An automation-parts brand sells small actuators online to builders of handling machines. Its customers need a twin-rod guided pneumatic cylinder to push, lift and clamp small parts where a plain cylinder would let the tool turn. Units travel by parcel and are often lifted by their cable. Leaks, broken cables and wrong hole patterns cause most returns.

Customers' brackets take M3 screws from either broad side: two on the centre line, 15 and 55 mm behind the front face, or two set 34 mm apart across the body, 35 mm behind it. Air fittings are M5 with 4 mm studs. Tools use M3 threads, 34 mm apart on the tool face or 26 mm apart on its long edges. The controller needs a signal near the return end, and the fitter a light that shows it.

| Need | Target or limit |
|---|---|
| Volume | 20,000 a year |
| Factory cost | €18 with signal device |
| Travel | 30 mm |
| Useful push at 0.5 MPa | 55 N, counting 70% of thrust |
| Air | 0.2 to 1.0 MPa, unoiled; proof 1.5 MPa |
| Speed | up to 500 mm/s with 0.1 kg carried |
| Side load at tool face | 1 N |
| Turn of tool face | 0.4° each way |
| Return end | adjustable by at least 4 mm |
| Size, retracted, without cable | 100 x 60 x 20 mm |
| Mass without cable | 200 g |
| Signal | 24 V DC, up to 100 mA |
| Pull on cable | 20 N |
| Surroundings | -20 to 70 °C |

## Design

**What the push and the thickness demand**

A useful push of 55 N at 70% means 78.5 N of thrust at 0.5 MPa, so I need 157 mm² of piston. It has to fit within 20 mm of thickness.

| Choice | Options | Result |
|---|---|---|
| Piston area | One piston with guide rods | Needs a 14.1 mm bore, which leaves (20 - 14.1) / 2 = 2.95 mm of wall for cover seats and circlip grooves, and two guide rods with bearings besides: more pieces |
| | Two 8 mm pistons | 2 x 50.3 x 0.5 x 0.7 = 35 N: too weak |
| | **Two 10 mm pistons** | 2 x 78.5 x 0.5 x 0.7 = 55 N in a 17 mm body |
| Air to both bores | Lengthwise galleries | Extra drilling, and plugs that can leak |
| | **One cross hole per port** | Drilled through the port; no plug |
| Return end | Fixed end inside | Cannot be adjusted |
| | **Screw in front, between the rods** | Set with a spanner |
| Signal | Lever switch outside | Needs a bracket and a cam |
| | **Reed switch and magnet** | Slides along a slot to follow the setting |

Each rod is driven by its own piston, and one end plate joins them. The bores are 18 mm apart, which leaves an 8 mm web for the stop screw and the centre mounting holes.

At 1 MPa the pair pushes with 157 N. Returning, the 6 mm rods leave 100.5 mm², so the stop bears 100 N.

**A body that holds pressure between its screw holes**

Toward the outside air the wall is thinnest beside the edge mounting holes, at 17 - 1.75 - 14 = 1.25 mm. At proof pressure its hoop stress is 1.5 x 5 / 1.25 = 6 MPa, against a yield strength of about 170 MPa for 6063-T6. In steel the body would weigh 94 x 7.85 / 2.7 = 273 g instead of 94 g, over the 200 g limit.

The outline, with its switch slot and a channel in each broad face, is extruded. At 20,000 a year the die costs less than cutting a T-slot into every body, which serves the cost aim. The bores are then bored in line with their seats, reamed, honed and hard anodised.

From each M5 port a 1.5 mm hole crosses the near bore and the web into the far bore. At 500 mm/s both pistons draw 157 x 500 = 78,500 mm³/s through 1.77 mm², or 44 m/s. That is an eighth of the speed of sound, so no obstacle.

**Keeping the plate from turning**

Each rod runs directly in its anodised aluminium front cover, over 11.8 mm including the lead-in. This saves a separate bush. A nylon wear ring on each piston is the second support.

The rod has 0.04 mm of play in the cover, and the cover 0.05 mm in the bore. Each rod can therefore shift 0.045 mm either way, and the plate turns atan(0.045 / 9) = 0.29°. This holds at full stroke too, while the screws keep both rods square to the plate. The rods' flats sit in a groove in the plate, which stops them from turning.

At full stroke the tool face is 56.1 mm ahead of the cover bearing's middle, and the wear ring 17.8 mm behind it. A side load of 1 N puts 1 x (1 + 56.1 / 17.8) = 4.2 N on the two cover bearings together.

**Stopping at both ends**

The slide weighs about 59 g. With 0.1 kg at 500 mm/s it brings 0.5 x 0.159 x 0.5² = 0.020 J.

- **Outward:** a TPU ring on each rod meets the front cover. At 1 MPa its contact ring, 8.0 over 6.65 mm, carries 78.5 / 15.5 = 5 MPa.
- **Return:** the plate lands on a TPU tip in the stop screw. From this blow it should give about 0.3 mm of the 1.4 mm that stands proud, an estimate to be tested. The air's 100 N over that way adds 0.030 J, so the give must first be worked out with both.
- **Back-up:** a TPU pad in each back cover stands 0.2 mm behind the piston when the stop is fully in. It shares the blow, and catches the piston if the stop is removed.

The screw sits 2.5 mm above the rods' plane, so its tip would land half in the plate's groove. Two 8.5 mm spot faces, level with the groove's floor, give it a whole landing whichever edge of the plate is up.

**Sealing without cut rings**

Covers are centred and sealed in the 10 mm bore. Their heads stand free in 12 mm seats and are held by circlips. The back cover's O-ring is about 10.5 mm across when fitted, so it passes the circlip groove untouched.

The front circlips have short lugs, which leave 6.325 - 2.5 - 2.99 = 0.8 mm to the rod. DIN 472 lugs, 3.4 mm long, would rub it. Each piston has two U-cups, heel to heel. Grease goes in at assembly because the air carries no oil.

**A signal that follows the stop**

A neodymium ring sits on rod B, on the slot's side. That rod is stainless so that it does not draw the field away from the switch. Rod A has the same shape in cheaper C45.

The switch is bought-in electronics on our own board, potted in a moulded case. At the reed I estimate 70 gauss, against 60 needed. At 70 °C the magnet loses about 6%, which leaves 66, so the field must be measured hot; a more sensitive reed is the remedy. A Zener diode carries the load current past the lamp. At about 3.5 V and 100 mA it makes 0.35 W.

A 3.9 mm ferrule on the cable cannot pass the case's 3.5 mm notch, so a pull should not reach the solder.

**Materials and processes**

| Piece | Material | Process |
|---|---|---|
| Body | aluminium 6063-T6 | extruded, machined, honed, hard anodised |
| End plate | steel 11SMnPb30 | milled from flat bar, blackened |
| Rods A, B | C45; stainless 304 | turned, ground, hard chromed |
| Front and back covers | aluminium 6061-T6 | turned, anodised (front: hard) |
| Pistons, magnet holders | stainless 303 | turned |
| Wear rings | PA6 | moulded with their split |
| Bumpers, stop tip | TPU | moulded |
| Stop screw | C10C | cold headed, thread rolled, nickel plated |
| Switch case, cap, lens | PBT-GF30 V0, PA6 V0, PC | moulded |
| Switch board | FR4 | etched and soldered |
| Label | PET film | die cut |

Seals, circlips, magnet and its washer, plate and clamp screws, lock nut, insert, ferrule, cable and potting resin are bought.

**Assembly and service**

1. Back covers, with O-rings and pads, go in from the rear; their circlips follow.
2. Each rod takes its front cover, bumper, magnet holder and piston from the tail. Rod B also takes the magnet. Thread locker holds the piston and seals its thread.
3. Both rod groups go in from the front; circlips follow.
4. The stop screw with its nut goes in, then the plate and its two screws.
5. After a leak test the stop is set, and the switch slides in and is clamped where its lamp lights.

The switch changes without opening the cylinder. The rod and piston seals are reached by removing the plate, the stop and the front circlips.

**Check against the brief**

| Target | Verdict |
|---|---|
| 20,000 a year, €18 | Not costed; quotes must settle it before release. The extrusion, bushless covers, plugless air ways and single stainless rod serve it |
| Travel 30 mm | Met with the stop fully in; up to 0.2 mm more from play at the circlip |
| Push 55 N | Met on the 70% allowance, with no margin; friction to be tested |
| 0.2 to 1.0 MPa, proof 1.5 | Body wall at 6 MPa; leaks and low-pressure running to be tested |
| 500 mm/s with 0.1 kg | To be tested; there is no air cushion |
| Side load 1 N | 4.2 N on the bearings; wear to be tested |
| Turn 0.4° | 0.29° at nominal sizes; to be tested at the tolerance limits |
| Adjustment 4 mm | Met: 5 mm, with 4.8 mm of screw still in the body |
| 100 x 60 x 20 mm | Met: 88 x 50.7 x 17.1 mm, with switch and label |
| 200 g | About 175 g estimated; to be weighed |
| Signal | To be tested |
| Cable pull 20 N | To be tested on the ferrule's crimp and its 0.2 mm ledge, as is a drop in the parcel |
| -20 to 70 °C | To be tested |
| Brackets, fittings, tools | Met: M3 holes on the centre line at 15 and 55 mm, or 34 mm apart at 35 mm; 4.2 mm of full M5 thread for 4 mm studs; M3 tool threads 34 and 26 mm apart |

Still open:

- The Zener diode is the tightest part: about 140 °C estimated in 70 °C air, of 150 °C allowed. It needs more copper or a larger case, then a measurement in the potted switch.
- The gap behind the plate closes with up to 100 N, so the machine must guard it. The buyer must agree to say so in the instructions.

The trade-offs I accept:

- Play lets the extended plate droop, so this is no precision slide.
- The switch-side edge hole opens a window 2.9 mm wide in the slot's floor, and a screw there bars the switch's way past.
- The stop screw's drill breaks into the front mounting counterbore.

design.py (build123d, millimetres) builds the pieces and their assembly, and ends with product, the parts list, where each made piece names the folder of its shop programs. Its other words: bodies: what moves as one, the first standing still; joins: how the copies of a body hold; joints: a tree, each at 0 in the pose drawn; after: joints that move first; holds_by: the pair that keeps a setting, or hand, or load; flexible: thin and springy; stops: copies that meet at the end of a range; cables: drawn only; order: each copy with the way it comes from, and how far; show: about six seconds of the product at work; stands: false if it is held, hung or bolted down; mounted: what a wall, door or bench holds; set: formed after fitting; comes_out: pulls right out; part_of: the larger machine; in_place: wound, tied or threaded where it sits; yearly: how many are made in a year; spec: the ratings, loads, sizes and flows of such a product; drives: what moves each axis; tools: tool points with their payload. Part 1 of 2:

FILE: design.py
"""Twin-rod air cylinder, 10 mm bore and 30 mm stroke, with a reed switch in its side slot.

Air at the rear port drives both pistons out until their bumpers meet the front covers. Air at the front port
draws them back until the plate meets the stop screw. The magnet on rod B then closes the switch.
"""

import math

from build123d import *


# Ratings
STROKE = 30
OUT = 3.5  # the plate stands this far off its stop
RATED_MPA, MOST_MPA, PROOF_MPA = 0.5, 1.0, 1.5
MOST_SPEED, SIDE_LOAD = 500, 1  # mm/s, and N at the plate

# Shop sizes
PITCH = {2.5: 0.45, 3: 0.5, 4: 0.7, 5: 0.8}  # ISO metric coarse threads
POINT = 140  # tip of a carbide drill
TAP_LEAD = 1.5  # pitches of a bottoming tap that cut no full thread; as many again stay free under its tip
LEAD, SMALL_EDGE, FINE_EDGE = 0.3, 0.2, 0.1  # lead-in of holes and shaft ends; broken edge; edge that bears on a circlip
SEAL_LEAD_ANGLE = 30  # lead-in where a seal passes
SEAL_LEAD_L = LEAD / math.tan(math.radians(SEAL_LEAD_ANGLE))
PLAY = 0.06  # off the shaft of a close fit, before its coat
DRAFT = 0.6

# Body: x runs back from the front face; the ports are on +y, the switch slot on -y
BODY_L, BODY_W, BODY_H, BODY_R = 46 + STROKE, 42, 17, 0.5
BORE_D, BORE_PITCH = 10, 18
BORE_YS = (BORE_PITCH / 2, -BORE_PITCH / 2)  # rod A on the ports' side, rod B on the switch's
CHANNEL_W, CHANNEL_DEEP = 8, 2.5
SLOT_MOUTH, SLOT_DEEP, SLOT_LIP, SLOT_R = 8, 3, 1.5, 0.4
SLOT_W = 11  # behind the lips
SEAT_D = 12
FRONT_SEAT_L, REAR_SEAT_L = 9, 4
REAR_GROOVE_D, REAR_GROOVE_W = 12.5, 1.1  # for bore circlips DIN 472, size 12
FRONT_GROOVE_D, FRONT_GROOVE_W = 12.65, 0.8  # for bore circlips ANSI B27.7M 3BM1, size 12; once anodised it lies midway in their 0.7 to 0.85
CLIP_SEAT = 2.5  # the covers' outer faces lie this deep
MOUNT_D, MOUNT_HEAD_D = 3.5, 6  # for M3 socket screws ISO 4762, from either face
CENTRE_X, CENTRE_PITCH, CENTRE_HEAD_DEEP = 15, 10 + STROKE, 6.5
EDGE_X, EDGE_PITCH, EDGE_HEAD_DEEP = 35, 34, 3.5
CENTRE_HOLES = [(CENTRE_X, 0), (CENTRE_X + CENTRE_PITCH, 0)]
EDGE_HOLES = [(EDGE_X, side * EDGE_PITCH / 2) for side in (-1, 1)]
PORT_M, PORT_XS = 5, (20, BODY_L - 8.5)  # for M5 x 0.8 fittings: the front one retracts, the rear one extends
PORT_FULL = 4.2  # full thread, for a fitting's 4 mm stud
PORT_THREAD = PORT_FULL + TAP_LEAD * PITCH[PORT_M]
PORT_DEEP = PORT_THREAD + TAP_LEAD * PITCH[PORT_M]  # the floor over the bore has the same pressure on both sides
CROSS_D = 1.5  # air way from each port through the near bore into the far one
CROSS_DEEP = BODY_W / 2 + (BORE_PITCH - BORE_D) / 2 + 1
STOP_M, STOP_UP = 4, 2.5
STOP_THREAD, STOP_DEEP = 11, 12.2  # the drill breaks into the front counterbore

# End plate and its screws
PLATE_L, PLATE_W, PLATE_T = 41, 16, 5
PLATE_GAP = 7  # from the body, retracted
PLATE_GROOVE_W, PLATE_GROOVE_DEEP = 5, 0.8  # keys the rods by their flats
LANDING_D = 8.5  # spot faces level with the groove's floor: the stop tip lands whole, whichever edge is up, and the screw's head stays clear
PLATE_HOLE_D, PLATE_HEAD_D, PLATE_HEAD_DEEP = 3.4, 6, 3.2  # for M3 socket screws ISO 4762
SCREW_M, SCREW_L, SCREW_HEAD_D, SCREW_HEAD_H, SCREW_KEY = 3, 8, 5.5, 3, 2.5
TOOL_M, TOOL_FACE_PITCH, TOOL_EDGE_PITCH = 3, 34, 26  # M3 threads for the user's tooling
TOOL_EDGE_THREAD = 5

# Both covers are centred and sealed in the bore alone; their heads stand free in the seats, between shoulder and circlip
SHANK_D, HEAD_D = BORE_D - 0.1, SEAT_D - 0.2  # the coats leave 0.05 and 0.15 of play
CORD, CORD_GROOVE_W, CORD_GROOVE_DEEP = 1.2, 1.7, 0.95  # O-rings, squeezed by a fifth
RING_BORE = 8

# Front cover, which is also the rod's bearing
COVER_END = 20  # behind the body's front face
COVER_L, COVER_HEAD_L = COVER_END - CLIP_SEAT, FRONT_SEAT_L - CLIP_SEAT
COVER_BORE = 6.05  # its hard anodising closes it to 0.04 over the chromed rod
NOSE_D, NOSE_L = 8.8, 1.2  # lets the front port's air pass
ROD_SEAL_D, ROD_SEAL_L, ROD_SEAL_GROOVE_W = 10, 4, 4.2
COVER_MOUTH_D, COVER_LIP = 8.6, 1.5  # keeps the rod seal in
FUNNEL_L = (ROD_SEAL_D - COVER_MOUTH_D) / 2 / math.tan(math.radians(SEAL_LEAD_ANGLE))  # closes the seal's outer lip as it is pushed in
WIPER_D, WIPER_L, WIPER_T = 8, 0.7, 0.6
COVER_RINGS = (9, 14.5)  # from the cover's outer face

# Back cover and bumpers
BACK_SHANK_L, BACK_RING = 3, 1.5  # its O-ring is 10.5 across, and passes the circlip groove without touching
BACK_L = BACK_SHANK_L + REAR_SEAT_L - CLIP_SEAT
RECESS_D, RECESS_DEEP, DIMPLE_ANGLE = 5.6, 1.4, 120
UNDERCUT_D, UNDERCUT_W = 6.4, 0.8  # the rear bumper's bead snaps in here
BEAD_D, BEAD_W = 6.2, 0.7
REAR_BUMPER_D, REAR_BUMPER_HOLE, REAR_BUMPER_T = 7.5, 3, 1.5  # 0.2 behind the retracted piston: it shares the blow as the stop tip gives
FRONT_BUMPER_D, FRONT_BUMPER_T = 8.6, 1.5
BUMPER_GRIP = 0.2  # on the diameter; the front bumper is captive on its rod besides

# Piston group
PISTON_D, PISTON_L, PISTON_M = 9.6, 10.8, 4
PILOT_D, PILOT_DEEP = 4.2, 3.3  # H7: holder and piston are centred on the rod's tail, not by the thread
SOCKET_AF, SOCKET_DEEP, SOCKET_BORE_DEEP = 4.05, 2.3, 2.8  # for a 4 mm hexagon key, from the rear
CUP_ROOT_D, CUP_L, CUP_GROOVE_W, CUP_LAND = 7, 2.3, 2.7, 1  # two U-cups, heel to heel
CUP_GROOVES = (CUP_LAND, PISTON_L - CUP_LAND - CUP_GROOVE_W)
LIP_PRESS = 0.2  # each lip stands this far into what it seals on
WEAR_D, WEAR_ROOT_D, WEAR_W, WEAR_GROOVE_W, WEAR_SPLIT = 9.85, 8.4, 1.7, 1.9, 1
HOLDER_D, HOLDER_FLANGE, HOLDER_L, HOLDER_SLEEVE_D = 9.4, 1.2, 5, 5.9
MAGNET_D, MAGNET_HOLE, MAGNET_T = 9.4, 6, 3  # grade N42: 70 gauss at the reed with the plate on its stop
WASHER_CORD = 1  # a rubber ring, squeezed by a fifth, presses the magnet against the piston
WASHER_GAP = HOLDER_L - HOLDER_FLANGE - MAGNET_T

# Rods
ROD_D = 6
ROD_GROUND = ROD_D - PLAY  # 6 f7 with its 20 um of hard chrome
ROD_FLATS, ROD_FLAT_L = PLATE_GROOVE_W - PLAY, 3  # for a 5 mm spanner
ROD_END_D, ROD_END_L = 5.8, 3.8  # turned down behind the plate
ROD_SHOULDER = PLATE_GROOVE_DEEP + PLATE_GAP + COVER_END + STROKE + FRONT_BUMPER_T
ROD_TAIL, ROD_TAIL_THREAD, ROD_TAIL_CHAMFER = 13.3, 5.2, 0.5
ROD_PILOT_D, ROD_PILOT_L = PILOT_D - 0.03, HOLDER_L + 2
ROD_L = ROD_SHOULDER + ROD_TAIL
ROD_THREAD, ROD_DEEP = 8, 9.5

# Stop screw, nut and tip
HEX_AF, HEX_FACE_D, HEX_CHAMFER = 7, 6.7, 30  # for a 7 mm spanner
NUT_T, STOP_HEAD_H = 2.4, 3.2
STOP_L, STOP_ADJUST = 13, 5
STOP_BLANK_D = STOP_M - 0.65 * PITCH[STOP_M]  # what the thread is rolled from
TIP_D, TIP_FOOT_D, TIP_PROUD = 5.3, 5.6, 1.4  # TPU, 95 Shore A: it gives about 0.3 under the 20 mJ of a loaded slide at full speed
TIP_SEAT_D, TIP_SEAT = 5.7, 1.7
STAKE_L, STAKE_DENT = 0.6, 0.22  # a ring punch closes the seat's mouth over the tip's foot
TIP_FOOT_L = TIP_SEAT - STAKE_L * (TIP_FOOT_D - TIP_D) / (TIP_SEAT_D - TIP_D)
STOP_HEAD_X = -PLATE_GAP - PLATE_GROOVE_DEEP + TIP_PROUD + STOP_HEAD_H

# Front circlip: ANSI B27.7M 3BM1, size 12, as it sits in its groove (13.3 free). Its lugs clear the rod, which those of DIN 472 would rub
CLIP_T, CLIP_B, CLIP_LUG, CLIP_HOLE, CLIP_GAP = 0.6, 1.25, 2.5, 1, 3

# Rear circlip: DIN 472, size 12, as it sits in its groove
DIN_T, DIN_B, DIN_LUG, DIN_HOLE, DIN_GAP = 1, 1.7, 3.4, 1.5, 3.6

# Switch: x along the slot, y up, z outward from the back of the slot's lips
SWITCH_X = 50.2
CASE_NOSE, CASE_END, CASE_W, CASE_H, CASE_R = -10, 9, 6.2, 8.5, 1.5
FOOT_W, FOOT_T, FOOT_LEAD = 10.4, 1.2, 0.6
NECK_REACH = SLOT_MOUTH / 2 - 0.4  # a rib toward the lower lip keeps the clamped flange short
LUG_X, LUG_W, LUG_R, LUG_EDGE, LUG_Z = 0.6, 10, 1.8, 0.5, SLOT_LIP + 0.3
LUG_REACH = BODY_H / 2 - 0.1  # just clear of what the body is bolted to
CLAMP_Y, CLAMP_HOLE_D, CLAMP_RECESS_D, CLAMP_RECESS_DEEP = -5, 2.7, 5.2, 0.4
CLAMP_M, CLAMP_L, CLAMP_KEY, CLAMP_SOCKET = 2.5, 6, 1.3, 2  # at 0.1 N m it pinches the slot's lower lip against the foot
INSERT_D, INSERT_L = 3.5, 5  # knurled and moulded in, under a shoulder that takes the screw's thrust
POCKET_W, POCKET_H, POCKET_NOSE, POCKET_R = 4.2, 7.5, CASE_NOSE + CASE_R, 0.4
FILL_D, FILL_XS = 2.4, (-6, 6.5)  # in the foot: the resin goes in at one, and the air leaves at the other
LAMP_X, LAMP_Y, LAMP_D = -6.3, -0.4, 1.5
LENS_D, LENS_HEAD, LENS_L = 2.2, 0.5, 1.2
CABLE_D, CABLE_X = 3.3, 5.5
SHEATH_END = 5.4  # 4 mm of the sheath lie in the resin
FERRULE_D, FERRULE_BORE, FERRULE_L, FERRULE_Z = 3.9, 3, 1.6, 5.7  # as crimped into the sheath; too wide to pass the notch
NOTCH_W = 3.5
THROAT_D, THROAT_CONE_D, THROAT_CONE_L = CABLE_D - 0.1, 3.7, 1  # a lip in the cap seals on the sheath, and the cone behind it fills with resin
CAP_W, CAP_T, CAP_BOSS_H, CAP_R = 5.4, 0.9, 1.7, 0.4
CAP_RIB_L, CAP_RIB_T, GLUE_GAP = 1, 0.8, 0.05

# Switch board: +y is the edge toward the cylinder
BOARD_L, BOARD_W, BOARD_T, BOARD_R = 16, 6.6, 1, 0.6
BOARD_X = CASE_END - CAP_RIB_L - LEAD / 2 - BOARD_L / 2
BOARD_Y = -POCKET_W / 2 + (CASE_END - POCKET_NOSE) * math.tan(math.radians(DRAFT))
BOARD_CUT = (3.3, -1.4)  # inner corner of the cut-out for the cable's end
CORE_D, CORE_PITCH = 0.9, 1.6  # the cable's cores
PAD_Y, PAD_PITCH = -0.4, 2.6  # their solder pads
BOARD_PARTS = {  # x, y, and the room that each takes
    "reed": (3.1, 1.8, (8.8, 2.8, 2.3)),
    "lamp": (LAMP_X - BOARD_X, -2.1, (2.7, 1.9, 1.3)),  # it shines toward -y, into the lens
    "resistor": (-6, -0.4, (2.6, 1.1, 0.8)),
    "zener": (0, -1.5, (4.4, 1.9, 1.5)),
    "suppressor": (-3.6, 1.8, (2.9, 1.6, 1.3)),
}

# Label, left blank
LABEL_L, LABEL_W, LABEL_T, LABEL_R = 22, 8.5, 0.1, 0.8
LABEL_AT = (12.4, -14.8)


def half_section(*points):
    """The half section of a round shape about z, through (diameter, z) points."""
    with BuildSketch(Plane.XZ) as section:
        with BuildLine():
            Polyline(*[(d / 2, z) for d, z in points], close=True)
        make_face()
    return section.sketch


def band(inner, outer, start, width):
    """The half section of a groove or a ring."""
    return half_section((inner, start), (outer, start), (outer, start + width), (inner, start + width))


def rims(builder, *circles):
    """The round edges about z with these (diameter, z)."""
    return [e for e in builder.edges().filter_by(GeomType.CIRCLE)
            if any(abs(2 * e.radius - d) < 1e-4 and abs(e.arc_center.Z - z) < 1e-4 for d, z in circles)]


def tap_drill(m):
    return round(m - PITCH[m], 2)


def point_length(d, angle=POINT):
    return d / 2 / math.tan(math.radians(angle / 2))


def tapped_hole(m, thread, deep, angle=POINT):
    """A countersunk tapped hole that runs from z = 0 toward +z."""
    core = tap_drill(m)
    with BuildPart() as hole:
        revolve(half_section((0, 0), (m + LEAD, 0), (m, LEAD / 2), (m, thread), (core, thread), (core, deep),
                             (0, deep + point_length(core, angle))), Axis.Z)
    return hole.part


def cover_seat(deep, groove_d, groove_w):
    """A cover's seat with its circlip groove and both lead-ins, from z = 0 toward +z."""
    with BuildPart() as seat:
        revolve(half_section((0, 0), (SEAT_D + 2 * LEAD, 0), (SEAT_D, SEAL_LEAD_L), (SEAT_D, deep),
                             (BORE_D + 2 * LEAD, deep), (BORE_D, deep + SEAL_LEAD_L), (0, deep + SEAL_LEAD_L)), Axis.Z)
        revolve(band(BORE_D, groove_d, CLIP_SEAT - groove_w, groove_w), Axis.Z)
    return seat.part


def hexagon(height, faces):
    """A spanner hexagon on z = 0, its corners chamfered on one face or both."""
    drop = HEX_FACE_D / 4 * math.tan(math.radians(HEX_CHAMFER))
    with BuildPart() as prism:
        with BuildSketch():
            RegularPolygon(HEX_AF / 2, 6, major_radius=False)
        extrude(amount=height)
        for z, way in [(height, -1), (0, 1)][:faces]:
            revolve(half_section((HEX_FACE_D, z), (1.5 * HEX_FACE_D, z), (1.5 * HEX_FACE_D, z + way * drop)), Axis.Z, mode=Mode.SUBTRACT)
    return prism.part


def body_section():
    """The extrusion's outline: a channel in each broad face and the T-slot for switches."""
    with BuildSketch() as section:
        Rectangle(BODY_W, BODY_H)
        with Locations((0, BODY_H / 2), (0, -BODY_H / 2)):
            Rectangle(CHANNEL_W, 2 * CHANNEL_DEEP, mode=Mode.SUBTRACT)
        fillet(section.vertices(), BODY_R)
        with Locations((-BODY_W / 2, 0)):
            Rectangle(2 * SLOT_DEEP, SLOT_MOUTH, mode=Mode.SUBTRACT)
        with Locations((-BODY_W / 2 + SLOT_LIP, 0)):
            Rectangle(SLOT_DEEP - SLOT_LIP, SLOT_W, align=(Align.MIN, Align.CENTER), mode=Mode.SUBTRACT)
        fillet([v for v in section.vertices() if v.X < -BORE_PITCH / 2 and abs(v.Y) < SLOT_W / 2 + LEAD], SLOT_R)
    return section.sketch


def make_body():
    with BuildPart() as body:
        extrude(Plane.YZ * body_section(), amount=BODY_L)
        with BuildSketch(Plane.YZ):
            with Locations(*[(y, 0) for y in BORE_YS]):
                Circle(BORE_D / 2)
        extrude(amount=BODY_L, mode=Mode.SUBTRACT)
        # cover seats at both ends
        with Locations(*[Location((0, y, 0), (0, 90, 0)) for y in BORE_YS]):
            add(cover_seat(FRONT_SEAT_L, FRONT_GROOVE_D, FRONT_GROOVE_W), mode=Mode.SUBTRACT)
        with Locations(*[Location((BODY_L, y, 0), (0, -90, 0)) for y in BORE_YS]):
            add(cover_seat(REAR_SEAT_L, REAR_GROOVE_D, REAR_GROOVE_W), mode=Mode.SUBTRACT)
        # mounting holes, counterbored from both faces
        for face in (Location((0, 0, 0)), Location((0, 0, 0), (180, 0, 0))):
            for holes, sunk, deep in ((CENTRE_HOLES, CHANNEL_DEEP, CENTRE_HEAD_DEEP), (EDGE_HOLES, 0, EDGE_HEAD_DEEP)):
                with Locations(*[face * Location((x, y, BODY_H / 2 - sunk)) for x, y in holes]):
                    CounterBoreHole(MOUNT_D / 2, MOUNT_HEAD_D / 2, deep - sunk, BODY_H / 2)
                    Cone(MOUNT_HEAD_D / 2, MOUNT_HEAD_D / 2 + LEAD, LEAD, align=(Align.CENTER, Align.CENTER, Align.MAX), mode=Mode.SUBTRACT)
        # air ports with their cross holes
        with Locations(*[Location((x, BODY_W / 2, 0), (90, 0, 0)) for x in PORT_XS]):
            add(tapped_hole(PORT_M, PORT_THREAD, PORT_DEEP, 180), mode=Mode.SUBTRACT)
            Cylinder(CROSS_D / 2, CROSS_DEEP, align=(Align.CENTER, Align.CENTER, Align.MIN), mode=Mode.SUBTRACT)
        # thread of the stop screw
        with Locations(Location((0, 0, STOP_UP), (0, 90, 0))):
            add(tapped_hole(STOP_M, STOP_THREAD, STOP_DEEP), mode=Mode.SUBTRACT)
    return body.part


def make_end_plate():
    """The back face lies on z = 0."""
    with BuildPart() as plate:
        Box(PLATE_L, PLATE_W, PLATE_T, align=(Align.CENTER, Align.CENTER, Align.MIN))
        chamfer(plate.edges().filter_by(Plane.XY), SMALL_EDGE)
        with BuildSketch(Plane.YZ):
            Rectangle(PLATE_GROOVE_W, 2 * PLATE_GROOVE_DEEP)
        extrude(amount=PLATE_L, both=True, mode=Mode.SUBTRACT)
        with BuildSketch(Plane.YZ):
            Trapezoid(PLATE_GROOVE_W + 2 * SMALL_EDGE, SMALL_EDGE, 45, align=(Align.CENTER, Align.MIN))
        extrude(amount=PLATE_L, both=True, mode=Mode.SUBTRACT)
        with GridLocations(0, 2 * STOP_UP, 1, 2):
            Cylinder(LANDING_D / 2, 2 * PLATE_GROOVE_DEEP, mode=Mode.SUBTRACT)
        with Locations((0, 0, PLATE_T)):
            with GridLocations(BORE_PITCH, 0, 2, 1):
                CounterBoreHole(PLATE_HOLE_D / 2, PLATE_HEAD_D / 2, PLATE_HEAD_DEEP)
                Cone(PLATE_HEAD_D / 2, PLATE_HEAD_D / 2 + LEAD, LEAD, align=(Align.CENTER, Align.CENTER, Align.MAX), mode=Mode.SUBTRACT)
            with GridLocations(TOOL_FACE_PITCH, 0, 2, 1):
                CounterSinkHole(TOOL_M / 2, (TOOL_M + LEAD) / 2, counter_sink_angle=90)
        with Locations(Location((0, 0, PLATE_GROOVE_DEEP), (180, 0, 0))):
            with GridLocations(TOOL_FACE_PITCH, 0, 2, 1):
                CounterSinkHole(TOOL_M / 2, (TOOL_M + LEAD) / 2, counter_sink_angle=90)
        # drilled through and tapped from both long edges
        with Locations(*[Location((end * TOOL_EDGE_PITCH / 2, side * PLATE_W / 2, PLATE_T / 2), (side * 90, 0, 0)) for end in (-1, 1) for side in (-1, 1)]):
            add(tapped_hole(TOOL_M, TOOL_EDGE_THREAD, PLATE_W / 2 + 1), mode=Mode.SUBTRACT)
    return plate.part


def piston_rod():
    """The plate's end lies on z = 0. The tail centres the holder and the piston, and ends in the piston's thread."""
    pilot_end = ROD_SHOULDER + ROD_PILOT_L
    with BuildPart() as rod:
        revolve(half_section((0, 0), (ROD_END_D, 0), (ROD_END_D, ROD_END_L), (ROD_GROUND, ROD_END_L + (ROD_GROUND - ROD_END_D) / 2),
                             (ROD_GROUND, ROD_SHOULDER - SEAL_LEAD_L), (ROD_GROUND - 2 * LEAD, ROD_SHOULDER), (ROD_PILOT_D, ROD_SHOULDER),
                             (ROD_PILOT_D, pilot_end), (PISTON_M, pilot_end + SMALL_EDGE), (PISTON_M, ROD_L), (0, ROD_L)), Axis.Z)
        chamfer(rims(rod, (ROD_END_D, 0)), LEAD)
        chamfer(rims(rod, (PISTON_M, ROD_L)), ROD_TAIL_CHAMFER)
        with Locations(*[(side * (ROD_FLATS + ROD_D) / 2, 0, 0) for side in (-1, 1)]):
            Box(ROD_D, ROD_D, 2 * ROD_FLAT_L, mode=Mode.SUBTRACT)
        add(tapped_hole(SCREW_M, ROD_THREAD, ROD_DEEP), mode=Mode.SUBTRACT)
    return rod.part


def make_rod_a():
    return piston_rod()


def make_rod_b():
    """Stainless, so that it doesn't draw the magnet's field away from the switch."""
    return piston_rod()


def make_front_cover():
    """The outer face lies on z = 0."""
    step = COVER_L - NOSE_L
    with BuildPart() as cover:
        revolve(half_section((COVER_BORE, 0), (HEAD_D, 0), (HEAD_D, COVER_HEAD_L), (SHANK_D, COVER_HEAD_L), (SHANK_D, step),
                             (NOSE_D, step), (NOSE_D, COVER_L), (COVER_BORE, COVER_L)), Axis.Z)
        for z in COVER_RINGS:
            revolve(band(BORE_D - 2 * CORD_GROOVE_DEEP, SEAT_D, z - CORD_GROOVE_W / 2, CORD_GROOVE_W), Axis.Z, mode=Mode.SUBTRACT)
        revolve(half_section((0, 0), (ROD_SEAL_D, 0), (COVER_MOUTH_D, FUNNEL_L), (COVER_MOUTH_D, COVER_LIP), (0, COVER_LIP)), Axis.Z, mode=Mode.SUBTRACT)
        revolve(band(0, ROD_SEAL_D, COVER_LIP, ROD_SEAL_GROOVE_W), Axis.Z, mode=Mode.SUBTRACT)
        chamfer(rims(cover, (SHANK_D, step), (COVER_BORE, COVER_L)), LEAD)
        chamfer(rims(cover, (HEAD_D, COVER_HEAD_L)), SMALL_EDGE)
        chamfer(rims(cover, (HEAD_D, 0)), FINE_EDGE)
    return cover.part


def make_back_cover():
    """The inner face lies on z = 0."""
    with BuildPart() as cover:
        revolve(half_section((0, 0), (SHANK_D, 0), (SHANK_D, BACK_SHANK_L), (HEAD_D, BACK_SHANK_L), (HEAD_D, BACK_L), (0, BACK_L)), Axis.Z)
        revolve(band(BORE_D - 2 * CORD_GROOVE_DEEP, SEAT_D, BACK_RING - CORD_GROOVE_W / 2, CORD_GROOVE_W), Axis.Z, mode=Mode.SUBTRACT)
        revolve(half_section((0, 0), (RECESS_D, 0), (RECESS_D, RECESS_DEEP), (REAR_BUMPER_HOLE, RECESS_DEEP),
                             (0, RECESS_DEEP + point_length(REAR_BUMPER_HOLE, DIMPLE_ANGLE))), Axis.Z, mode=Mode.SUBTRACT)
        revolve(band(REAR_BUMPER_HOLE, UNDERCUT_D, RECESS_DEEP - UNDERCUT_W, UNDERCUT_W), Axis.Z, mode=Mode.SUBTRACT)
        chamfer(rims(cover, (SHANK_D, 0), (RECESS_D, 0)), LEAD)
        chamfer(rims(cover, (HEAD_D, BACK_SHANK_L)), SMALL_EDGE)
        chamfer(rims(cover, (HEAD_D, BACK_L)), FINE_EDGE)
    return cover.part


def make_piston():
    """The front face lies on z = 0: a pilot bore, then the thread, then a hexagon socket."""
    with BuildPart() as piston:
        revolve(band(PISTON_M, PISTON_D, 0, PISTON_L), Axis.Z)
        revolve(band(0, PILOT_D, 0, PILOT_DEEP), Axis.Z, mode=Mode.SUBTRACT)
        revolve(band(0, PILOT_D, PISTON_L - SOCKET_BORE_DEEP, SOCKET_BORE_DEEP), Axis.Z, mode=Mode.SUBTRACT)
        chamfer(rims(piston, (PISTON_D, 0), (PISTON_D, PISTON_L), (PILOT_D, 0), (PILOT_D, PISTON_L)), LEAD)
        with BuildSketch(Plane.XY.offset(PISTON_L)):
            RegularPolygon(SOCKET_AF / 2, 6, major_radius=False)
        extrude(amount=-SOCKET_DEEP, mode=Mode.SUBTRACT)
        for z in CUP_GROOVES:
            revolve(band(CUP_ROOT_D, BORE_D, z, CUP_GROOVE_W), Axis.Z, mode=Mode.SUBTRACT)
        revolve(band(WEAR_ROOT_D, BORE_D, (PISTON_L - WEAR_GROOVE_W) / 2, WEAR_GROOVE_W), Axis.Z, mode=Mode.SUBTRACT)
    return piston.part


def make_magnet_holder():
    """The flange bears on the rod's shoulder at z = 0; the piston clamps the sleeve, so that the magnet bears only its washer's force."""
    with BuildPart() as holder:
        revolve(band(PILOT_D, HOLDER_SLEEVE_D, 0, HOLDER_L), Axis.Z)
        revolve(band(PILOT_D, HOLDER_D, 0, HOLDER_FLANGE), Axis.Z)
        chamfer(rims(holder, (HOLDER_D, 0), (HOLDER_D, HOLDER_FLANGE)), LEAD)
        chamfer(rims(holder, (HOLDER_SLEEVE_D, HOLDER_L), (PILOT_D, 0)), SMALL_EDGE)
    return holder.part


def make_wear_ring():
    with BuildPart() as ring:
        with BuildSketch():
            Circle(WEAR_D / 2)
            Circle(WEAR_ROOT_D / 2, mode=Mode.SUBTRACT)
            Rectangle(WEAR_D, WEAR_SPLIT, align=(Align.MIN, Align.CENTER), mode=Mode.SUBTRACT)
        extrude(amount=WEAR_W)
    return ring.part


def make_front_bumper():
    with BuildPart() as bumper:
        revolve(band(ROD_GROUND - BUMPER_GRIP, FRONT_BUMPER_D, 0, FRONT_BUMPER_T), Axis.Z)
        fillet(rims(bumper, (FRONT_BUMPER_D, 0)), LEAD)
    return bumper.part


def make_rear_bumper():
    """The pad stands on z = 0; below it a stem with a bead snaps into the back cover."""
    with BuildPart() as bumper:
        revolve(band(REAR_BUMPER_HOLE, REAR_BUMPER_D, 0, REAR_BUMPER_T), Axis.Z)
        revolve(band(REAR_BUMPER_HOLE, RECESS_D, -RECESS_DEEP, RECESS_DEEP), Axis.Z)
        revolve(band(REAR_BUMPER_HOLE, BEAD_D, -RECESS_DEEP, BEAD_W), Axis.Z)
        fillet(rims(bumper, (REAR_BUMPER_D, REAR_BUMPER_T)), LEAD)
        chamfer(rims(bumper, (BEAD_D, -RECESS_DEEP)), LEAD)
    return bumper.part


def stop_screw_blank():
    """As headed and rolled. The head stands on z = 0, with an open seat for the tip."""
    pitch = PITCH[STOP_M]
    with BuildPart() as screw:
        add(hexagon(STOP_HEAD_H, 1))
        revolve(half_section((0, 0), (STOP_BLANK_D, 0), (STOP_BLANK_D, -pitch), (STOP_M, -pitch), (STOP_M, -STOP_L), (0, -STOP_L)), Axis.Z)
        chamfer(rims(screw, (STOP_M, -STOP_L)), LEAD)
        revolve(band(0, TIP_SEAT_D, STOP_HEAD_H - TIP_SEAT, TIP_SEAT), Axis.Z, mode=Mode.SUBTRACT)
    return screw.part


def make_stop_screw():
    """As staked over its tip."""
    top = STOP_HEAD_H
    with BuildPart() as screw:
        add(stop_screw_blank())
        revolve(half_section((TIP_D, top), (TIP_SEAT_D, top), (TIP_SEAT_D, top - STAKE_L)), Axis.Z)
        revolve(half_section((TIP_SEAT_D, top), (HEX_FACE_D, top), ((TIP_SEAT_D + HEX_FACE_D) / 2, top - STAKE_DENT)), Axis.Z, mode=Mode.SUBTRACT)
    return screw.part


def make_stop_tip():
    top = TIP_SEAT + TIP_PROUD
    with BuildPart() as tip:
        revolve(half_section((0, 0), (TIP_FOOT_D, 0), (TIP_FOOT_D, TIP_FOOT_L), (TIP_D, TIP_SEAT), (TIP_D, top), (0, top)), Axis.Z)
        chamfer(rims(tip, (TIP_FOOT_D, 0)), LEAD)
        fillet(rims(tip, (TIP_D, top)), LEAD)
    return tip.part


def switch_shell():
    """The case before its pocket and holes: the T-foot, the block and the clamp lug."""
    with BuildPart() as shell:
        with BuildSketch():
            with Locations((CASE_NOSE, 0)):
                Rectangle(CASE_END - CASE_NOSE + 2 * CASE_R, CASE_W, align=(Align.MIN, Align.CENTER))
        extrude(amount=CASE_H, taper=DRAFT)
        fillet(shell.edges().filter_by_position(Axis.Z, CASE_R, CASE_H + CASE_R), CASE_R)
        split(bisect_by=Plane.YZ.offset(CASE_END), keep=Keep.BOTTOM)
        with BuildPart() as lug:
            with Locations((LUG_X, 0, LUG_Z)):
                Box(LUG_W, LUG_REACH, CASE_H - LUG_Z, align=(Align.CENTER, Align.MAX, Align.MIN))
            draft(lug.faces().filter_by(Axis.Z, reverse=True), Plane.XY.offset(LUG_Z), DRAFT)
            fillet([e for e in lug.edges().filter_by(Plane.XY, reverse=True) if e.center().Y < -CASE_W], LUG_R)
            fillet([e for e in lug.edges().group_by(Axis.Z)[-1] if e.center().Y < -CASE_R], LUG_EDGE)
        with BuildSketch() as foot:
            with Locations((CASE_NOSE, 0)):
                Rectangle(CASE_END - CASE_NOSE, FOOT_W, align=(Align.MIN, Align.CENTER))
            chamfer(foot.vertices(), FOOT_LEAD)
        extrude(amount=-FOOT_T)
        with Locations((CASE_END, 0, 0)):
            Box(CASE_END - POCKET_NOSE, NECK_REACH, LUG_Z, align=(Align.MAX, Align.MAX, Align.MIN))
        for y in (CASE_W / 2, -NECK_REACH):  # roots of both flanges
            fillet(shell.edges().filter_by(Axis.X).sort_by_distance((0, y, 0))[0], POCKET_R)
    return shell.part


def board_room():
    with BuildPart() as room:
        with BuildSketch(Plane.YZ.offset(CASE_END)):
            with Locations((0, POCKET_H / 2)):
                Rectangle(POCKET_W, POCKET_H)
        extrude(amount=POCKET_NOSE - CASE_END, taper=DRAFT)
        fillet(room.edges().filter_by_position(Axis.X, CASE_NOSE, CASE_END - 1), POCKET_R)
    return room.part


def switch_pocket():
    """The room for the board and the notch for the cable, both open toward the cap."""
    with BuildPart() as pocket:
        add(board_room())
        with BuildSketch(Plane.XY.offset(POCKET_H - LEAD)):
            with Locations((CABLE_X, 0)):
                Circle(NOTCH_W / 2)
                Rectangle(CASE_END - CABLE_X, NOTCH_W, align=(Align.MIN, Align.CENTER))
        extrude(amount=CASE_H - POCKET_H + LEAD)
    return pocket.part


def fill_holes():
    with BuildPart() as holes:
        with Locations(*[(x, 0, -FOOT_T) for x in FILL_XS]):
            Cylinder(FILL_D / 2, FOOT_T + LEAD, align=(Align.CENTER, Align.CENTER, Align.MIN))
    return holes.part


def make_switch_case():
    with BuildPart() as case:
        add(switch_shell())
        add(switch_pocket(), mode=Mode.SUBTRACT)
        add(fill_holes(), mode=Mode.SUBTRACT)
        with Locations((0, CLAMP_Y, CASE_H)):
            CounterBoreHole(CLAMP_HOLE_D / 2, CLAMP_RECESS_D / 2, CLAMP_RECESS_DEEP, CASE_H - LUG_Z)
        with Locations((0, CLAMP_Y, LUG_Z)):
            Cylinder(INSERT_D / 2, INSERT_L, align=(Align.CENTER, Align.CENTER, Align.MIN), mode=Mode.SUBTRACT)
        with Locations((LAMP_X, LAMP_Y, CASE_H)):
            CounterBoreHole(LAMP_D / 2, LENS_D / 2, LENS_HEAD, CASE_H - POCKET_H + LEAD)
    return case.part


def make_lamp_lens():
    """Shuts the lamp's window. Its outer face lies on z = 0."""
    with BuildPart() as lens:
        revolve(band(0, LENS_D - GLUE_GAP, -LENS_HEAD, LENS_HEAD), Axis.Z)
        revolve(band(0, LAMP_D - GLUE_GAP, -LENS_L, LENS_L), Axis.Z)
        chamfer(rims(lens, (LAMP_D - GLUE_GAP, -LENS_L)), SMALL_EDGE)
    return lens.part


def throat_cone():
    """The room round the sheath inside the cap's boss."""
    with BuildPart() as cone:
        with Locations((CABLE_X, 0, CASE_H)):
            Cone(THROAT_CONE_D / 2, THROAT_D / 2, THROAT_CONE_L, align=(Align.CENTER, Align.CENTER, Align.MIN))
    return cone.part


def make_switch_cap():
    """Closes the pocket's end and the notch, and leads the cable out by a rounded mouth; its two ribs hold the board in."""
    with BuildPart() as cap:
        with BuildSketch(Plane.XY.offset(CASE_H)):
            with Locations((CASE_END, 0)):
                Rectangle(CAP_T, CAP_W, align=(Align.MIN, Align.CENTER))
        extrude(amount=-CASE_H - FOOT_T + LEAD, taper=DRAFT)
        with BuildSketch(Plane.XY.offset(CASE_H)):
            with Locations((CASE_END - CAP_RIB_L, 0)):
                with GridLocations(0, NOTCH_W - 2 * GLUE_GAP - CAP_RIB_T, 1, 2):
                    Rectangle(CAP_RIB_L + LEAD, CAP_RIB_T, align=(Align.MIN, Align.CENTER))
        extrude(amount=-CASE_H + GLUE_GAP, taper=DRAFT)
        with BuildSketch(Plane.XY.offset(CASE_H)):
            with Locations((CABLE_X, 0)):
                Circle(CAP_W / 2)
                Rectangle(CASE_END + CAP_T - CABLE_X, CAP_W, align=(Align.MIN, Align.CENTER))
        extrude(amount=CAP_BOSS_H)
        with Locations((CABLE_X, 0, CASE_H + CAP_BOSS_H)):
            Hole(THROAT_D / 2, CAP_BOSS_H)
        add(throat_cone(), mode=Mode.SUBTRACT)
        fillet(cap.edges().group_by(Axis.Z)[-1], CAP_R)
    return cap.part


def make_switch_board():
    with BuildPart() as board:
        with BuildSketch() as outline:
            Rectangle(BOARD_L, BOARD_W)
            with Locations(BOARD_CUT):
                Rectangle(BOARD_L, BOARD_W, align=(Align.MIN, Align.MAX), mode=Mode.SUBTRACT)
            fillet(outline.vertices(), BOARD_R)
        extrude(amount=BOARD_T)
    return board.part


def make_label():
    with BuildPart() as label:
        with BuildSketch():
            RectangleRounded(LABEL_L, LABEL_W, LABEL_R)
        extrude(amount=LABEL_T)
    return label.part


# Bought parts


def make_plate_screw():
    with BuildPart() as screw:
        revolve(half_section((0, -SCREW_L), (SCREW_M, -SCREW_L), (SCREW_M, 0), (SCREW_HEAD_D, 0), (SCREW_HEAD_D, SCREW_HEAD_H), (0, SCREW_HEAD_H)), Axis.Z)
        chamfer(rims(screw, (SCREW_M, -SCREW_L), (SCREW_HEAD_D, SCREW_HEAD_H)), LEAD)
        with BuildSketch(Plane.XY.offset(SCREW_HEAD_H)):
            RegularPolygon(SCREW_KEY / 2, 6, major_radius=False)
        extrude(amount=-0.55 * SCREW_HEAD_H, mode=Mode.SUBTRACT)
    return screw.part


def make_lock_nut():
    with BuildPart() as nut:
        add(hexagon(NUT_T, 2))
        Hole(STOP_M / 2)
    return nut.part


def bore_circlip(groove_d, thick, back, lug, hole, gap):
    """A tapered ring in its groove, with the gap toward -y."""
    outer = groove_d / 2
    reach, across = outer - lug + hole, gap / 2 + hole  # a plier hole from the middle of the ring, and of the gap
    turn = math.asin(across / reach)
    with BuildPart() as clip:
        with BuildSketch() as flat:
            Circle(outer + back)
            with Locations((0, -0.2 * back)):
                Circle(outer - 0.8 * back, mode=Mode.SUBTRACT)
            with Locations(Rotation(0, 0, math.degrees(turn)) * Location((-gap / 4, -outer))):
                Rectangle(2 * hole + gap / 2, 2 * lug)
            mirror(about=Plane.YZ)
            Circle(outer, mode=Mode.INTERSECT)
            Rectangle(gap, 2 * outer, align=(Align.CENTER, Align.MAX), mode=Mode.SUBTRACT)
            fillet(flat.vertices(), 0.2 * back)
            with Locations(*[(side * across, -reach * math.cos(turn)) for side in (-1, 1)]):
                Circle(hole / 2, mode=Mode.SUBTRACT)
        extrude(amount=thick)
    return clip.part


def make_front_circlip():
    return bore_circlip(FRONT_GROOVE_D, CLIP_T, CLIP_B, CLIP_LUG, CLIP_HOLE, CLIP_GAP)


def make_rear_circlip():
    return bore_circlip(REAR_GROOVE_D, DIN_T, DIN_B, DIN_LUG, DIN_HOLE, DIN_GAP)


def o_ring(bore, cord):
    with BuildPart() as ring:
        Torus((bore + cord) / 2, cord / 2)
    return ring.part


def make_front_o_ring():
    return o_ring(RING_BORE, CORD)


def make_back_o_ring():
    return o_ring(RING_BORE, CORD)


def make_magnet_washer():
    return o_ring(MAGNET_HOLE, WASHER_CORD)


def u_cup(inner, outer, length):
    """The half section of a U-cup: the heel on z = 0, both lips toward +z and at their free size."""
    mid, wall = (inner + outer) / 2, (outer - inner) / 2
    return half_section((inner + 0.1 * wall, 0), (outer - 0.1 * wall, 0), (outer - 0.1 * wall, 0.35 * length), (outer + 2 * LIP_PRESS, 0.85 * length),
                        (outer - 0.1 * wall, length), (mid + 0.4 * wall, length), (mid + 0.15 * wall, 0.5 * length), (mid - 0.15 * wall, 0.5 * length),
                        (mid - 0.4 * wall, length), (inner + 0.1 * wall, length), (inner - 2 * LIP_PRESS, 0.85 * length), (inner + 0.1 * wall, 0.35 * length))


def make_piston_seal():
    with BuildPart() as seal:
        revolve(u_cup(CUP_ROOT_D, BORE_D, CUP_L), Axis.Z)
    return seal.part


def make_rod_seal():
    """A U-cup with a wiper lip at its heel, which reaches into the cover's mouth."""
    with BuildPart() as seal:
        revolve(u_cup(ROD_GROUND, ROD_SEAL_D, ROD_SEAL_L), Axis.Z)
        revolve(half_section((WIPER_D - 2 * WIPER_T, 0), (WIPER_D, 0), (ROD_D + WIPER_T, -WIPER_L), (ROD_GROUND - LIP_PRESS, -WIPER_L)), Axis.Z)
    return seal.part


def make_magnet():
    with BuildPart() as magnet:
        revolve(band(MAGNET_HOLE, MAGNET_D, 0, MAGNET_T), Axis.Z)
        chamfer(magnet.edges().filter_by(GeomType.CIRCLE), SMALL_EDGE)
    return magnet.part


def make_clamp_insert():
    with BuildPart() as insert:
        revolve(band(CLAMP_M, INSERT_D, -INSERT_L, INSERT_L), Axis.Z)
    return insert.part


def make_clamp_screw():
    with BuildPart() as screw:
        Cylinder(CLAMP_M / 2, CLAMP_L, align=(Align.CENTER, Align.CENTER, Align.MAX))
        chamfer(rims(screw, (CLAMP_M, -CLAMP_L)), LEAD)
        with BuildSketch():
            RegularPolygon(CLAMP_KEY / 2, 6, major_radius=False)
        extrude(amount=-CLAMP_SOCKET, mode=Mode.SUBTRACT)
    return screw.part


def make_cable_ferrule():
    with BuildPart() as ferrule:
        revolve(band(FERRULE_BORE, FERRULE_D, 0, FERRULE_L), Axis.Z)
    return ferrule.part


def make_potting():
    """Clear resin that fills the shut case up to the foot's face: round the board, its parts, the cores, the ferrule and the sheath."""
    standing = (Align.CENTER, Align.CENTER, Align.MIN)
    board = Plane((BOARD_X, BOARD_Y, POCKET_H / 2), x_dir=(1, 0, 0), z_dir=(0, 1, 0))
    with BuildPart() as resin:
        add([switch_pocket(), throat_cone(), fill_holes()])
        add(make_switch_cap(), mode=Mode.SUBTRACT)
        with Locations((LAMP_X, LAMP_Y, CASE_H)):
            add(make_lamp_lens(), mode=Mode.SUBTRACT)
        with Locations((CABLE_X, 0, SHEATH_END)):
            Cylinder(CABLE_D / 2, CASE_H, align=standing, mode=Mode.SUBTRACT)
        with Locations((CABLE_X, 0, FERRULE_Z)):
            add(make_cable_ferrule(), mode=Mode.SUBTRACT)
        with Locations(board):
            add(make_switch_board(), mode=Mode.SUBTRACT)
        with Locations(board.offset(BOARD_T)):
            for x, y, room in BOARD_PARTS.values():
                with Locations((x, y)):
                    Box(*room, align=standing, mode=Mode.SUBTRACT)
            with Locations(*[(CABLE_X - BOARD_X + side * CORE_PITCH / 2, PAD_Y + CORE_D / 2) for side in (-1, 1)]):
                Box(CORE_D + SMALL_EDGE, BOARD_W / 2, CORE_D + SMALL_EDGE, align=(Align.CENTER, Align.MAX, Align.MIN), mode=Mode.SUBTRACT)
    return resin.part


# Places along the body, with the plate OUT off its stop
AXIS_Z = BODY_H / 2
PLATE_X = -PLATE_GAP - OUT
ROD_X = PLATE_X - PLATE_GROOVE_DEEP
HOLDER_X = ROD_X + ROD_SHOULDER
PISTON_X = HOLDER_X + HOLDER_L
BACK_X = BODY_L - REAR_SEAT_L - BACK_SHANK_L
SWITCH_Y = -BODY_W / 2 + SLOT_LIP


def rearward(x, y, up=0):
    """A round piece whose z points to the rear."""
    return Location((x, y, AXIS_Z + up), (0, 90, 0))


def forward(x, y, up=0):
    return Location((x, y, AXIS_Z + up), (0, -90, 0))


def on_switch(x, y, z):
    """A point of the switch in the product."""
    return [SWITCH_X + x, SWITCH_Y - z, AXIS_Z + y]

if __name__ == "__main__":
    side_a, side_b = BORE_YS
    switch = Location(on_switch(0, 0, 0), (90, 0, 0))
    front_cover, back_cover, front_clip, rear_clip = make_front_cover(), make_back_cover(), make_front_circlip(), make_rear_circlip()
    front_ring, back_ring, rod_seal, piston_seal = make_front_o_ring(), make_back_o_ring(), make_rod_seal(), make_piston_seal()
    front_bumper, rear_bumper, holder = make_front_bumper(), make_rear_bumper(), make_magnet_holder()
    piston, wear_ring, plate_screw = make_piston(), make_wear_ring(), make_plate_screw()
    assembly = Compound(children=[
        Location((0, 0, AXIS_Z)) * make_body(),  # Body-1
        *[rearward(CLIP_SEAT, y) * front_cover for y in BORE_YS],  # Front cover
        *[rearward(CLIP_SEAT + COVER_LIP, y) * rod_seal for y in BORE_YS],  # Rod seal
        *[rearward(CLIP_SEAT + z, y) * front_ring for y in BORE_YS for z in COVER_RINGS],  # Front O-ring
        *[rearward(BACK_X, y) * back_cover for y in BORE_YS],  # Back cover
        *[rearward(BACK_X + BACK_RING, y) * back_ring for y in BORE_YS],  # Back O-ring
        *[forward(BACK_X, y) * rear_bumper for y in BORE_YS],  # Rear bumper
        *[rearward(CLIP_SEAT - CLIP_T, y) * front_clip for y in BORE_YS],  # Front circlip
        *[rearward(BODY_L - CLIP_SEAT, y) * rear_clip for y in BORE_YS],  # Rear circlip
        rearward(ROD_X, side_a) * make_rod_a(),  # Rod A-1
        rearward(ROD_X, side_b) * make_rod_b(),  # Rod B-1
        *[rearward(HOLDER_X - FRONT_BUMPER_T, y) * front_bumper for y in BORE_YS],  # Front bumper
        *[rearward(HOLDER_X, y) * holder for y in BORE_YS],  # Magnet holder
        rearward(HOLDER_X + HOLDER_FLANGE + WASHER_GAP / 2, side_b) * make_magnet_washer(),  # Magnet washer-1
        rearward(PISTON_X - MAGNET_T, side_b) * make_magnet(),  # Magnet-1
        *[rearward(PISTON_X, y) * piston for y in BORE_YS],  # Piston
        *[forward(PISTON_X + CUP_GROOVES[0] + CUP_GROOVE_W, y) * piston_seal for y in BORE_YS],  # Piston seal
        *[rearward(PISTON_X + CUP_GROOVES[1], y) * piston_seal for y in BORE_YS],  # Piston seal
        *[forward(PISTON_X + (PISTON_L + WEAR_W) / 2, y) * wear_ring for y in BORE_YS],  # Wear ring
        forward(PLATE_X, 0) * Rotation(0, 0, 90) * make_end_plate(),  # End plate-1
        *[forward(PLATE_X - PLATE_T + PLATE_HEAD_DEEP, y) * plate_screw for y in BORE_YS],  # Plate screw
        forward(STOP_HEAD_X, 0, STOP_UP) * Rotation(0, 0, 90) * make_stop_screw(),  # Stop screw-1
        forward(STOP_HEAD_X - STOP_HEAD_H + TIP_SEAT, 0, STOP_UP) * make_stop_tip(),  # Stop tip-1
        forward(0, 0, STOP_UP) * Rotation(0, 0, 90) * make_lock_nut(),  # Lock nut-1
        switch * make_switch_case(),  # Switch case-1
        switch * make_switch_cap(),  # Switch cap-1
        Location(on_switch(BOARD_X, BOARD_Y, POCKET_H / 2)) * make_switch_board(),  # Switch board-1
        switch * Location((LAMP_X, LAMP_Y, CASE_H)) * make_lamp_lens(),  # Lamp lens-1
        switch * Location((CABLE_X, 0, FERRULE_Z)) * make_cable_ferrule(),  # Cable ferrule-1
        switch * make_potting(),  # Potting-1
        switch * Location((0, CLAMP_Y, LUG_Z + INSERT_L)) * make_clamp_insert(),  # Clamp insert-1
        switch * Location((0, CLAMP_Y, SLOT_LIP + CLAMP_L)) * make_clamp_screw(),  # Clamp screw-1
        Location((*LABEL_AT, BODY_H)) * make_label(),  # Label-1
    ])

PUSH_AREA = 2 * math.pi * BORE_D ** 2 / 4
STROKE_IN, STROKE_OUT = -OUT, STROKE - OUT
STOP_TURN = round(360 * STOP_ADJUST / PITCH[STOP_M])
CLAMP_TURN = 360  # one turn frees the switch
FRONT, REAR, SIDE = [-1, 0, 0], [1, 0, 0], [0, -1, 0]
CORE_Y = BOARD_Y + BOARD_T + CORE_D / 2
CABLE_END, CABLE_END_WAY = Vector(34, -75, CABLE_D / 2), Vector(-1, -1, 0).normalized()
CORE_FREE = 10  # stripped length of the cores


def thread(male, m, start, end):
    return {"male": male, "d": m, "pitch": PITCH[m], "from": list(start), "to": list(end)}


def copies(piece, *numbers):
    return [f"{piece}-{n}" for n in numbers]


def back_group(n):
    return {"group": f"back cover {n}", "steps": [
        {"put": [f"Back cover-{n}"]},
        {"put": [f"Back O-ring-{n}"], "from": FRONT, "travel": 10},
        {"put": [f"Rear bumper-{n}"], "from": FRONT, "travel": 10}]}


def rod_groups(n, rod, magnet):
    """A cover with its seals, and the rod that takes it from its tail. The piston is screwed on by its socket, against the rod's flats."""
    return [
        {"group": f"front cover {n}", "steps": [
            {"put": [f"Front cover-{n}"]},
            {"put": [f"Rod seal-{n}"], "from": FRONT, "travel": 10},
            {"put": [f"Front O-ring-{2 * n - 1}"], "from": REAR, "travel": 15},
            {"put": [f"Front O-ring-{2 * n}"], "from": REAR, "travel": 10}]},
        {"group": f"rod {n}", "steps": [
            {"put": [rod]},
            {"put": [f"@front cover {n}"], "from": REAR, "travel": 70},
            {"put": [f"Front bumper-{n}"], "from": REAR, "travel": 22},
            {"put": [f"Magnet holder-{n}"], "from": REAR, "travel": 20},
            *[{"put": [copy], "from": REAR, "travel": 20} for copy in magnet],
            {"put": [f"Piston-{n}"], "from": REAR, "travel": 15},
            {"put": [f"Piston seal-{n}"], "from": REAR, "travel": 15},
            {"put": [f"Wear ring-{n}"], "from": REAR, "travel": 10},
            {"put": [f"Piston seal-{n + 2}"], "from": REAR, "travel": 10}]}]


def cores(side, finish):
    """One core of the switch's cable: from its pad into the sheath, and its loose end for the controller's terminal."""
    x, out = CABLE_X + side * CORE_PITCH / 2, CABLE_END_WAY.cross(Vector(0, 0, side))
    return [{"d": CORE_D, "finish": finish, "through": [
                ["switch", on_switch(x, CORE_Y, POCKET_H / 2 - PAD_Y), SIDE], ["switch", on_switch(x, CORE_Y, FERRULE_Z), SIDE]]},
            {"d": CORE_D, "finish": finish, "through": [
                ["switch", list(CABLE_END + out * CORE_PITCH / 2), list(CABLE_END_WAY)],
                ["switch", list(CABLE_END + out * CORE_PITCH + CABLE_END_WAY * CORE_FREE), list(CABLE_END_WAY)]]}]


product = {
    "name": "Twin-rod air cylinder 10 x 30 with reed switch",
    "yearly": 20000,
    "pieces": {
        # The bores are bored in line with their seats, reamed, honed to Ra 0.2 and hard anodised
        "Body": {"folder": "body", "material": "aluminium 6063-T6", "finish": "anodised aluminium",
                 "threads": [thread(False, STOP_M, (0, 0, STOP_UP), (STOP_THREAD, 0, STOP_UP)),
                             *[thread(False, PORT_M, (x, BODY_W / 2, 0), (x, BODY_W / 2 - PORT_THREAD, 0)) for x in PORT_XS]]},
        "End plate": {"folder": "end_plate", "material": "free-cutting steel 11SMnPb30", "finish": "blackened steel"},
        **{f"Rod {name}": {"folder": folder, "material": material, "finish": "chrome",
                           "threads": [thread(False, SCREW_M, (0, 0, 0), (0, 0, ROD_THREAD)),
                                       thread(True, PISTON_M, (0, 0, ROD_L - ROD_TAIL_THREAD), (0, 0, ROD_L))]}
           for name, folder, material in (("A", "rod_a", "steel C45"), ("B", "rod_b", "stainless steel 304"))},
        "Front cover": {"folder": "front_cover", "material": "aluminium 6061-T6", "finish": "anodised aluminium"},
        "Back cover": {"folder": "back_cover", "material": "aluminium 6061-T6", "finish": "anodised aluminium"},
        "Piston": {"folder": "piston", "material": "stainless steel 303", "finish": "stainless steel",
                   "threads": [thread(False, PISTON_M, (0, 0, PILOT_DEEP), (0, 0, PISTON_L - SOCKET_BORE_DEEP))]},
        "Magnet holder": {"folder": "magnet_holder", "material": "stainless steel 303", "finish": "stainless steel"},
        "Wear ring": {"folder": "wear_ring", "material": "PA6", "finish": "#5a4a3c plastic", "flexible": True},
        "Front bumper": {"folder": "front_bumper", "material": "TPU", "finish": "#d9b25c plastic"},
        "Rear bumper": {"folder": "rear_bumper", "material": "TPU", "finish": "#d9b25c plastic"},
        "Stop screw": {"folder": "stop_screw", "material": "cold-heading steel C10C", "finish": "nickel", "set": True,
                       "threads": [thread(True, STOP_M, (0, 0, -PITCH[STOP_M]), (0, 0, -STOP_L))]},
        "Stop tip": {"folder": "stop_tip", "material": "TPU", "finish": "black plastic"},
        "Switch case": {"folder": "switch_case", "material": "PBT-GF30 V0", "finish": "#d6d0b8 plastic"},
        "Switch cap": {"folder": "switch_cap", "material": "PA6 V0", "finish": "#1f4f9c plastic"},
        "Lamp lens": {"folder": "lamp_lens", "material": "PC", "finish": "clear"},
        "Switch board": {"folder": "switch_board", "material": "FR4", "finish": "green plastic"},
        "Label": {"folder": "label", "material": "PET", "finish": "#dfe0e4 plastic"},
        "Plate screw": {"bought": "ISO4762 M3x8", "finish": "blackened steel"},
        "Lock nut": {"bought": "thin hexagon nut JIS B 1181 style 3, M4", "material": "steel", "finish": "nickel", "grams": 0.55,
                     "threads": [thread(False, STOP_M, (0, 0, 0), (0, 0, NUT_T))]},
        "Front circlip": {"bought": "bore circlip ANSI B27.7M 3BM1-12, 12 x 0.6, groove 12.65 x 0.7", "material": "spring steel", "finish": "blackened steel",
                          "grams": 0.19, "flexible": True},
        "Rear circlip": {"bought": "bore circlip DIN 472 12 x 1, groove 12.5 x 1.1", "material": "spring steel", "finish": "nickel",
                         "grams": 0.39, "flexible": True},
        "Rod seal": {"bought": "pneumatic rod seal with wiper 6 x 10 x 4, NBR u-cup, 16 bar", "material": "rubber NBR", "finish": "black rubber", "grams": 0.22},
        "Piston seal": {"bought": "pneumatic piston seal 10 x 7 x 2.3, NBR u-cup, 16 bar", "material": "rubber NBR", "finish": "black rubber", "grams": 0.1},
        "Front O-ring": {"bought": "ORING 8x1.2", "material": "rubber NBR", "finish": "black rubber"},
        "Back O-ring": {"bought": "ORING 8x1.2", "material": "rubber NBR", "finish": "black rubber"},
        "Magnet washer": {"bought": "ORING 6x1", "material": "rubber NBR", "finish": "black rubber"},
        "Magnet": {"bought": "ring magnet 9.4 x 6 x 3, magnetised along, neodymium N42", "material": "neodymium magnet", "finish": "nickel", "grams": 0.92},
        "Clamp insert": {"bought": "INSERT M2.5x5", "finish": "brass"},
        "Clamp screw": {"bought": "ISO4026 M2.5x6", "finish": "blackened steel"},
        "Cable ferrule": {"bought": "brass crimp ferrule for 3.3 mm cable, 1.6 long", "material": "brass", "finish": "brass", "grams": 0.07},
        "Potting": {"bought": "clear epoxy potting resin", "material": "epoxy resin", "finish": "clear", "grams": 0.37},
    },
    "bodies": {
        "frame": ["Body-1"],
        "slide": ["End plate-1", "Rod A-1", "Rod B-1", "Magnet-1", "Magnet washer-1", *copies("Piston seal", 1, 2, 3, 4),
                  *[copy for piece in ("Plate screw", "Front bumper", "Magnet holder", "Piston", "Wear ring") for copy in copies(piece, 1, 2)]],
        "stop": ["Stop screw-1", "Stop tip-1"],
        "nut": ["Lock nut-1"],
        "switch": ["Switch case-1", "Switch cap-1", "Switch board-1", "Lamp lens-1", "Cable ferrule-1", "Potting-1", "Clamp insert-1"],
        "clamp": ["Clamp screw-1"],
    },
    "joins": [
        ["Front bumper-1", "Rod A-1", "press"], ["Front bumper-2", "Rod B-1", "press"],
        *[[f"Rear bumper-{n}", f"Back cover-{n}", "snap"] for n in (1, 2)],
        *[[clip, "Body-1", "snap"] for end in ("Front", "Rear") for clip in copies(f"{end} circlip", 1, 2)],
        ["Stop screw-1", "Stop tip-1", "stake"],
        # Thread locker: it also fills each piston's pilot and thread, and so seals one chamber from the other
        ["Piston-1", "Rod A-1", "glue"], ["Piston-2", "Rod B-1", "glue"],
        ["Plate screw-1", "Rod A-1", "glue"], ["Plate screw-2", "Rod B-1", "glue"],
        ["Switch case-1", "Clamp insert-1", "overmould"],
        *[[copy, "Switch case-1", "glue"] for copy in ("Lamp lens-1", "Switch board-1", "Switch cap-1")],
        *[["Potting-1", copy, "glue"] for copy in ("Switch case-1", "Switch cap-1", "Switch board-1", "Cable ferrule-1")],
        ["Label-1", "Body-1", "glue"],
    ],
    "joints": [
        {"name": "stroke", "type": "slide", "on": "frame", "moves": "slide", "at": [0, 0, AXIS_Z], "axis": FRONT, "range": [STROKE_IN, STROKE_OUT]},
        {"name": "stop setting", "type": "screw", "on": "frame", "moves": "stop", "at": [0, 0, AXIS_Z + STOP_UP], "axis": FRONT,
         "pitch": PITCH[STOP_M], "range": [0, STOP_TURN], "after": {"stroke": STROKE_OUT}, "holds_by": ["Lock nut-1", "Body-1"]},
        {"name": "lock nut", "type": "screw", "on": "stop", "moves": "nut", "at": [0, 0, AXIS_Z + STOP_UP], "axis": FRONT,
         "pitch": PITCH[STOP_M], "range": [-STOP_TURN, 0], "after": {"stroke": STROKE_OUT, "stop setting": STOP_TURN}},
        # The switch goes in at either end of the slot, since a screw in the edge hole bars its way past.
        # The range runs from the front face to where the switch leaves at the rear
        {"name": "switch place", "type": "slide", "on": "frame", "moves": "switch", "at": on_switch(0, 0, 0), "axis": REAR,
         "range": [-SWITCH_X - CASE_NOSE, BODY_L - SWITCH_X - CASE_NOSE + 1], "comes_out": True, "after": {"switch clamp": CLAMP_TURN},
         "holds_by": ["Clamp screw-1", "Body-1"]},
        {"name": "switch clamp", "type": "screw", "on": "switch", "moves": "clamp", "at": on_switch(0, CLAMP_Y, 0), "axis": SIDE,
         "pitch": PITCH[CLAMP_M], "range": [0, CLAMP_TURN]},
    ],
    "stops": [
        {"joint": "stroke", "at": STROKE_IN, "between": ["End plate-1", "Stop tip-1"]},
        {"joint": "stroke", "at": STROKE_OUT, "between": ["Front bumper-1", "Front cover-1"]},
    ],
    # Both pistons drive, and give 78.5 N out but only 50.3 N back at 0.5 MPa
    "drives": [{"joint": "stroke", "by": ["Body-1", "Piston-1"], "rated": round(PUSH_AREA * RATED_MPA, 1), "peak": round(PUSH_AREA * MOST_MPA, 1),
                "speed": MOST_SPEED, "brake": False}],
    "tools": [{"on": "End plate-1", "at": [PLATE_X - PLATE_T, 0, AXIS_Z], "payload_kg": SIDE_LOAD / 10}],
    # Air: 0.2 to 1 MPa from the machine's five-port valve, to the rear port to extend and the front port to retract.
    # The machine's stop button exhausts that valve; the cylinder has no stop circuit of its own.
    # Rail: 24 V DC from the machine's controller, 100 mA at most, on the brown core to pad J1.
    # Sensor: the reed on the switch board; it returns on the blue core from pad J2 to the controller's input.
    "cables": [
        {"d": CABLE_D, "finish": "#a3a2a0 plastic", "through": [
            ["switch", on_switch(CABLE_X, 0, SHEATH_END), SIDE], ["switch", on_switch(CABLE_X, 0, CASE_H + CAP_BOSS_H), SIDE],
            ["switch", [51, -49, 7.2], [-0.44, -1, -0.18]], ["switch", [44.5, -61.5, 4], [-0.6, -1, -0.3]],
            ["switch", list(CABLE_END), list(CABLE_END_WAY)]]},
        *cores(1, "brown plastic"), *cores(-1, "blue plastic"),
    ],
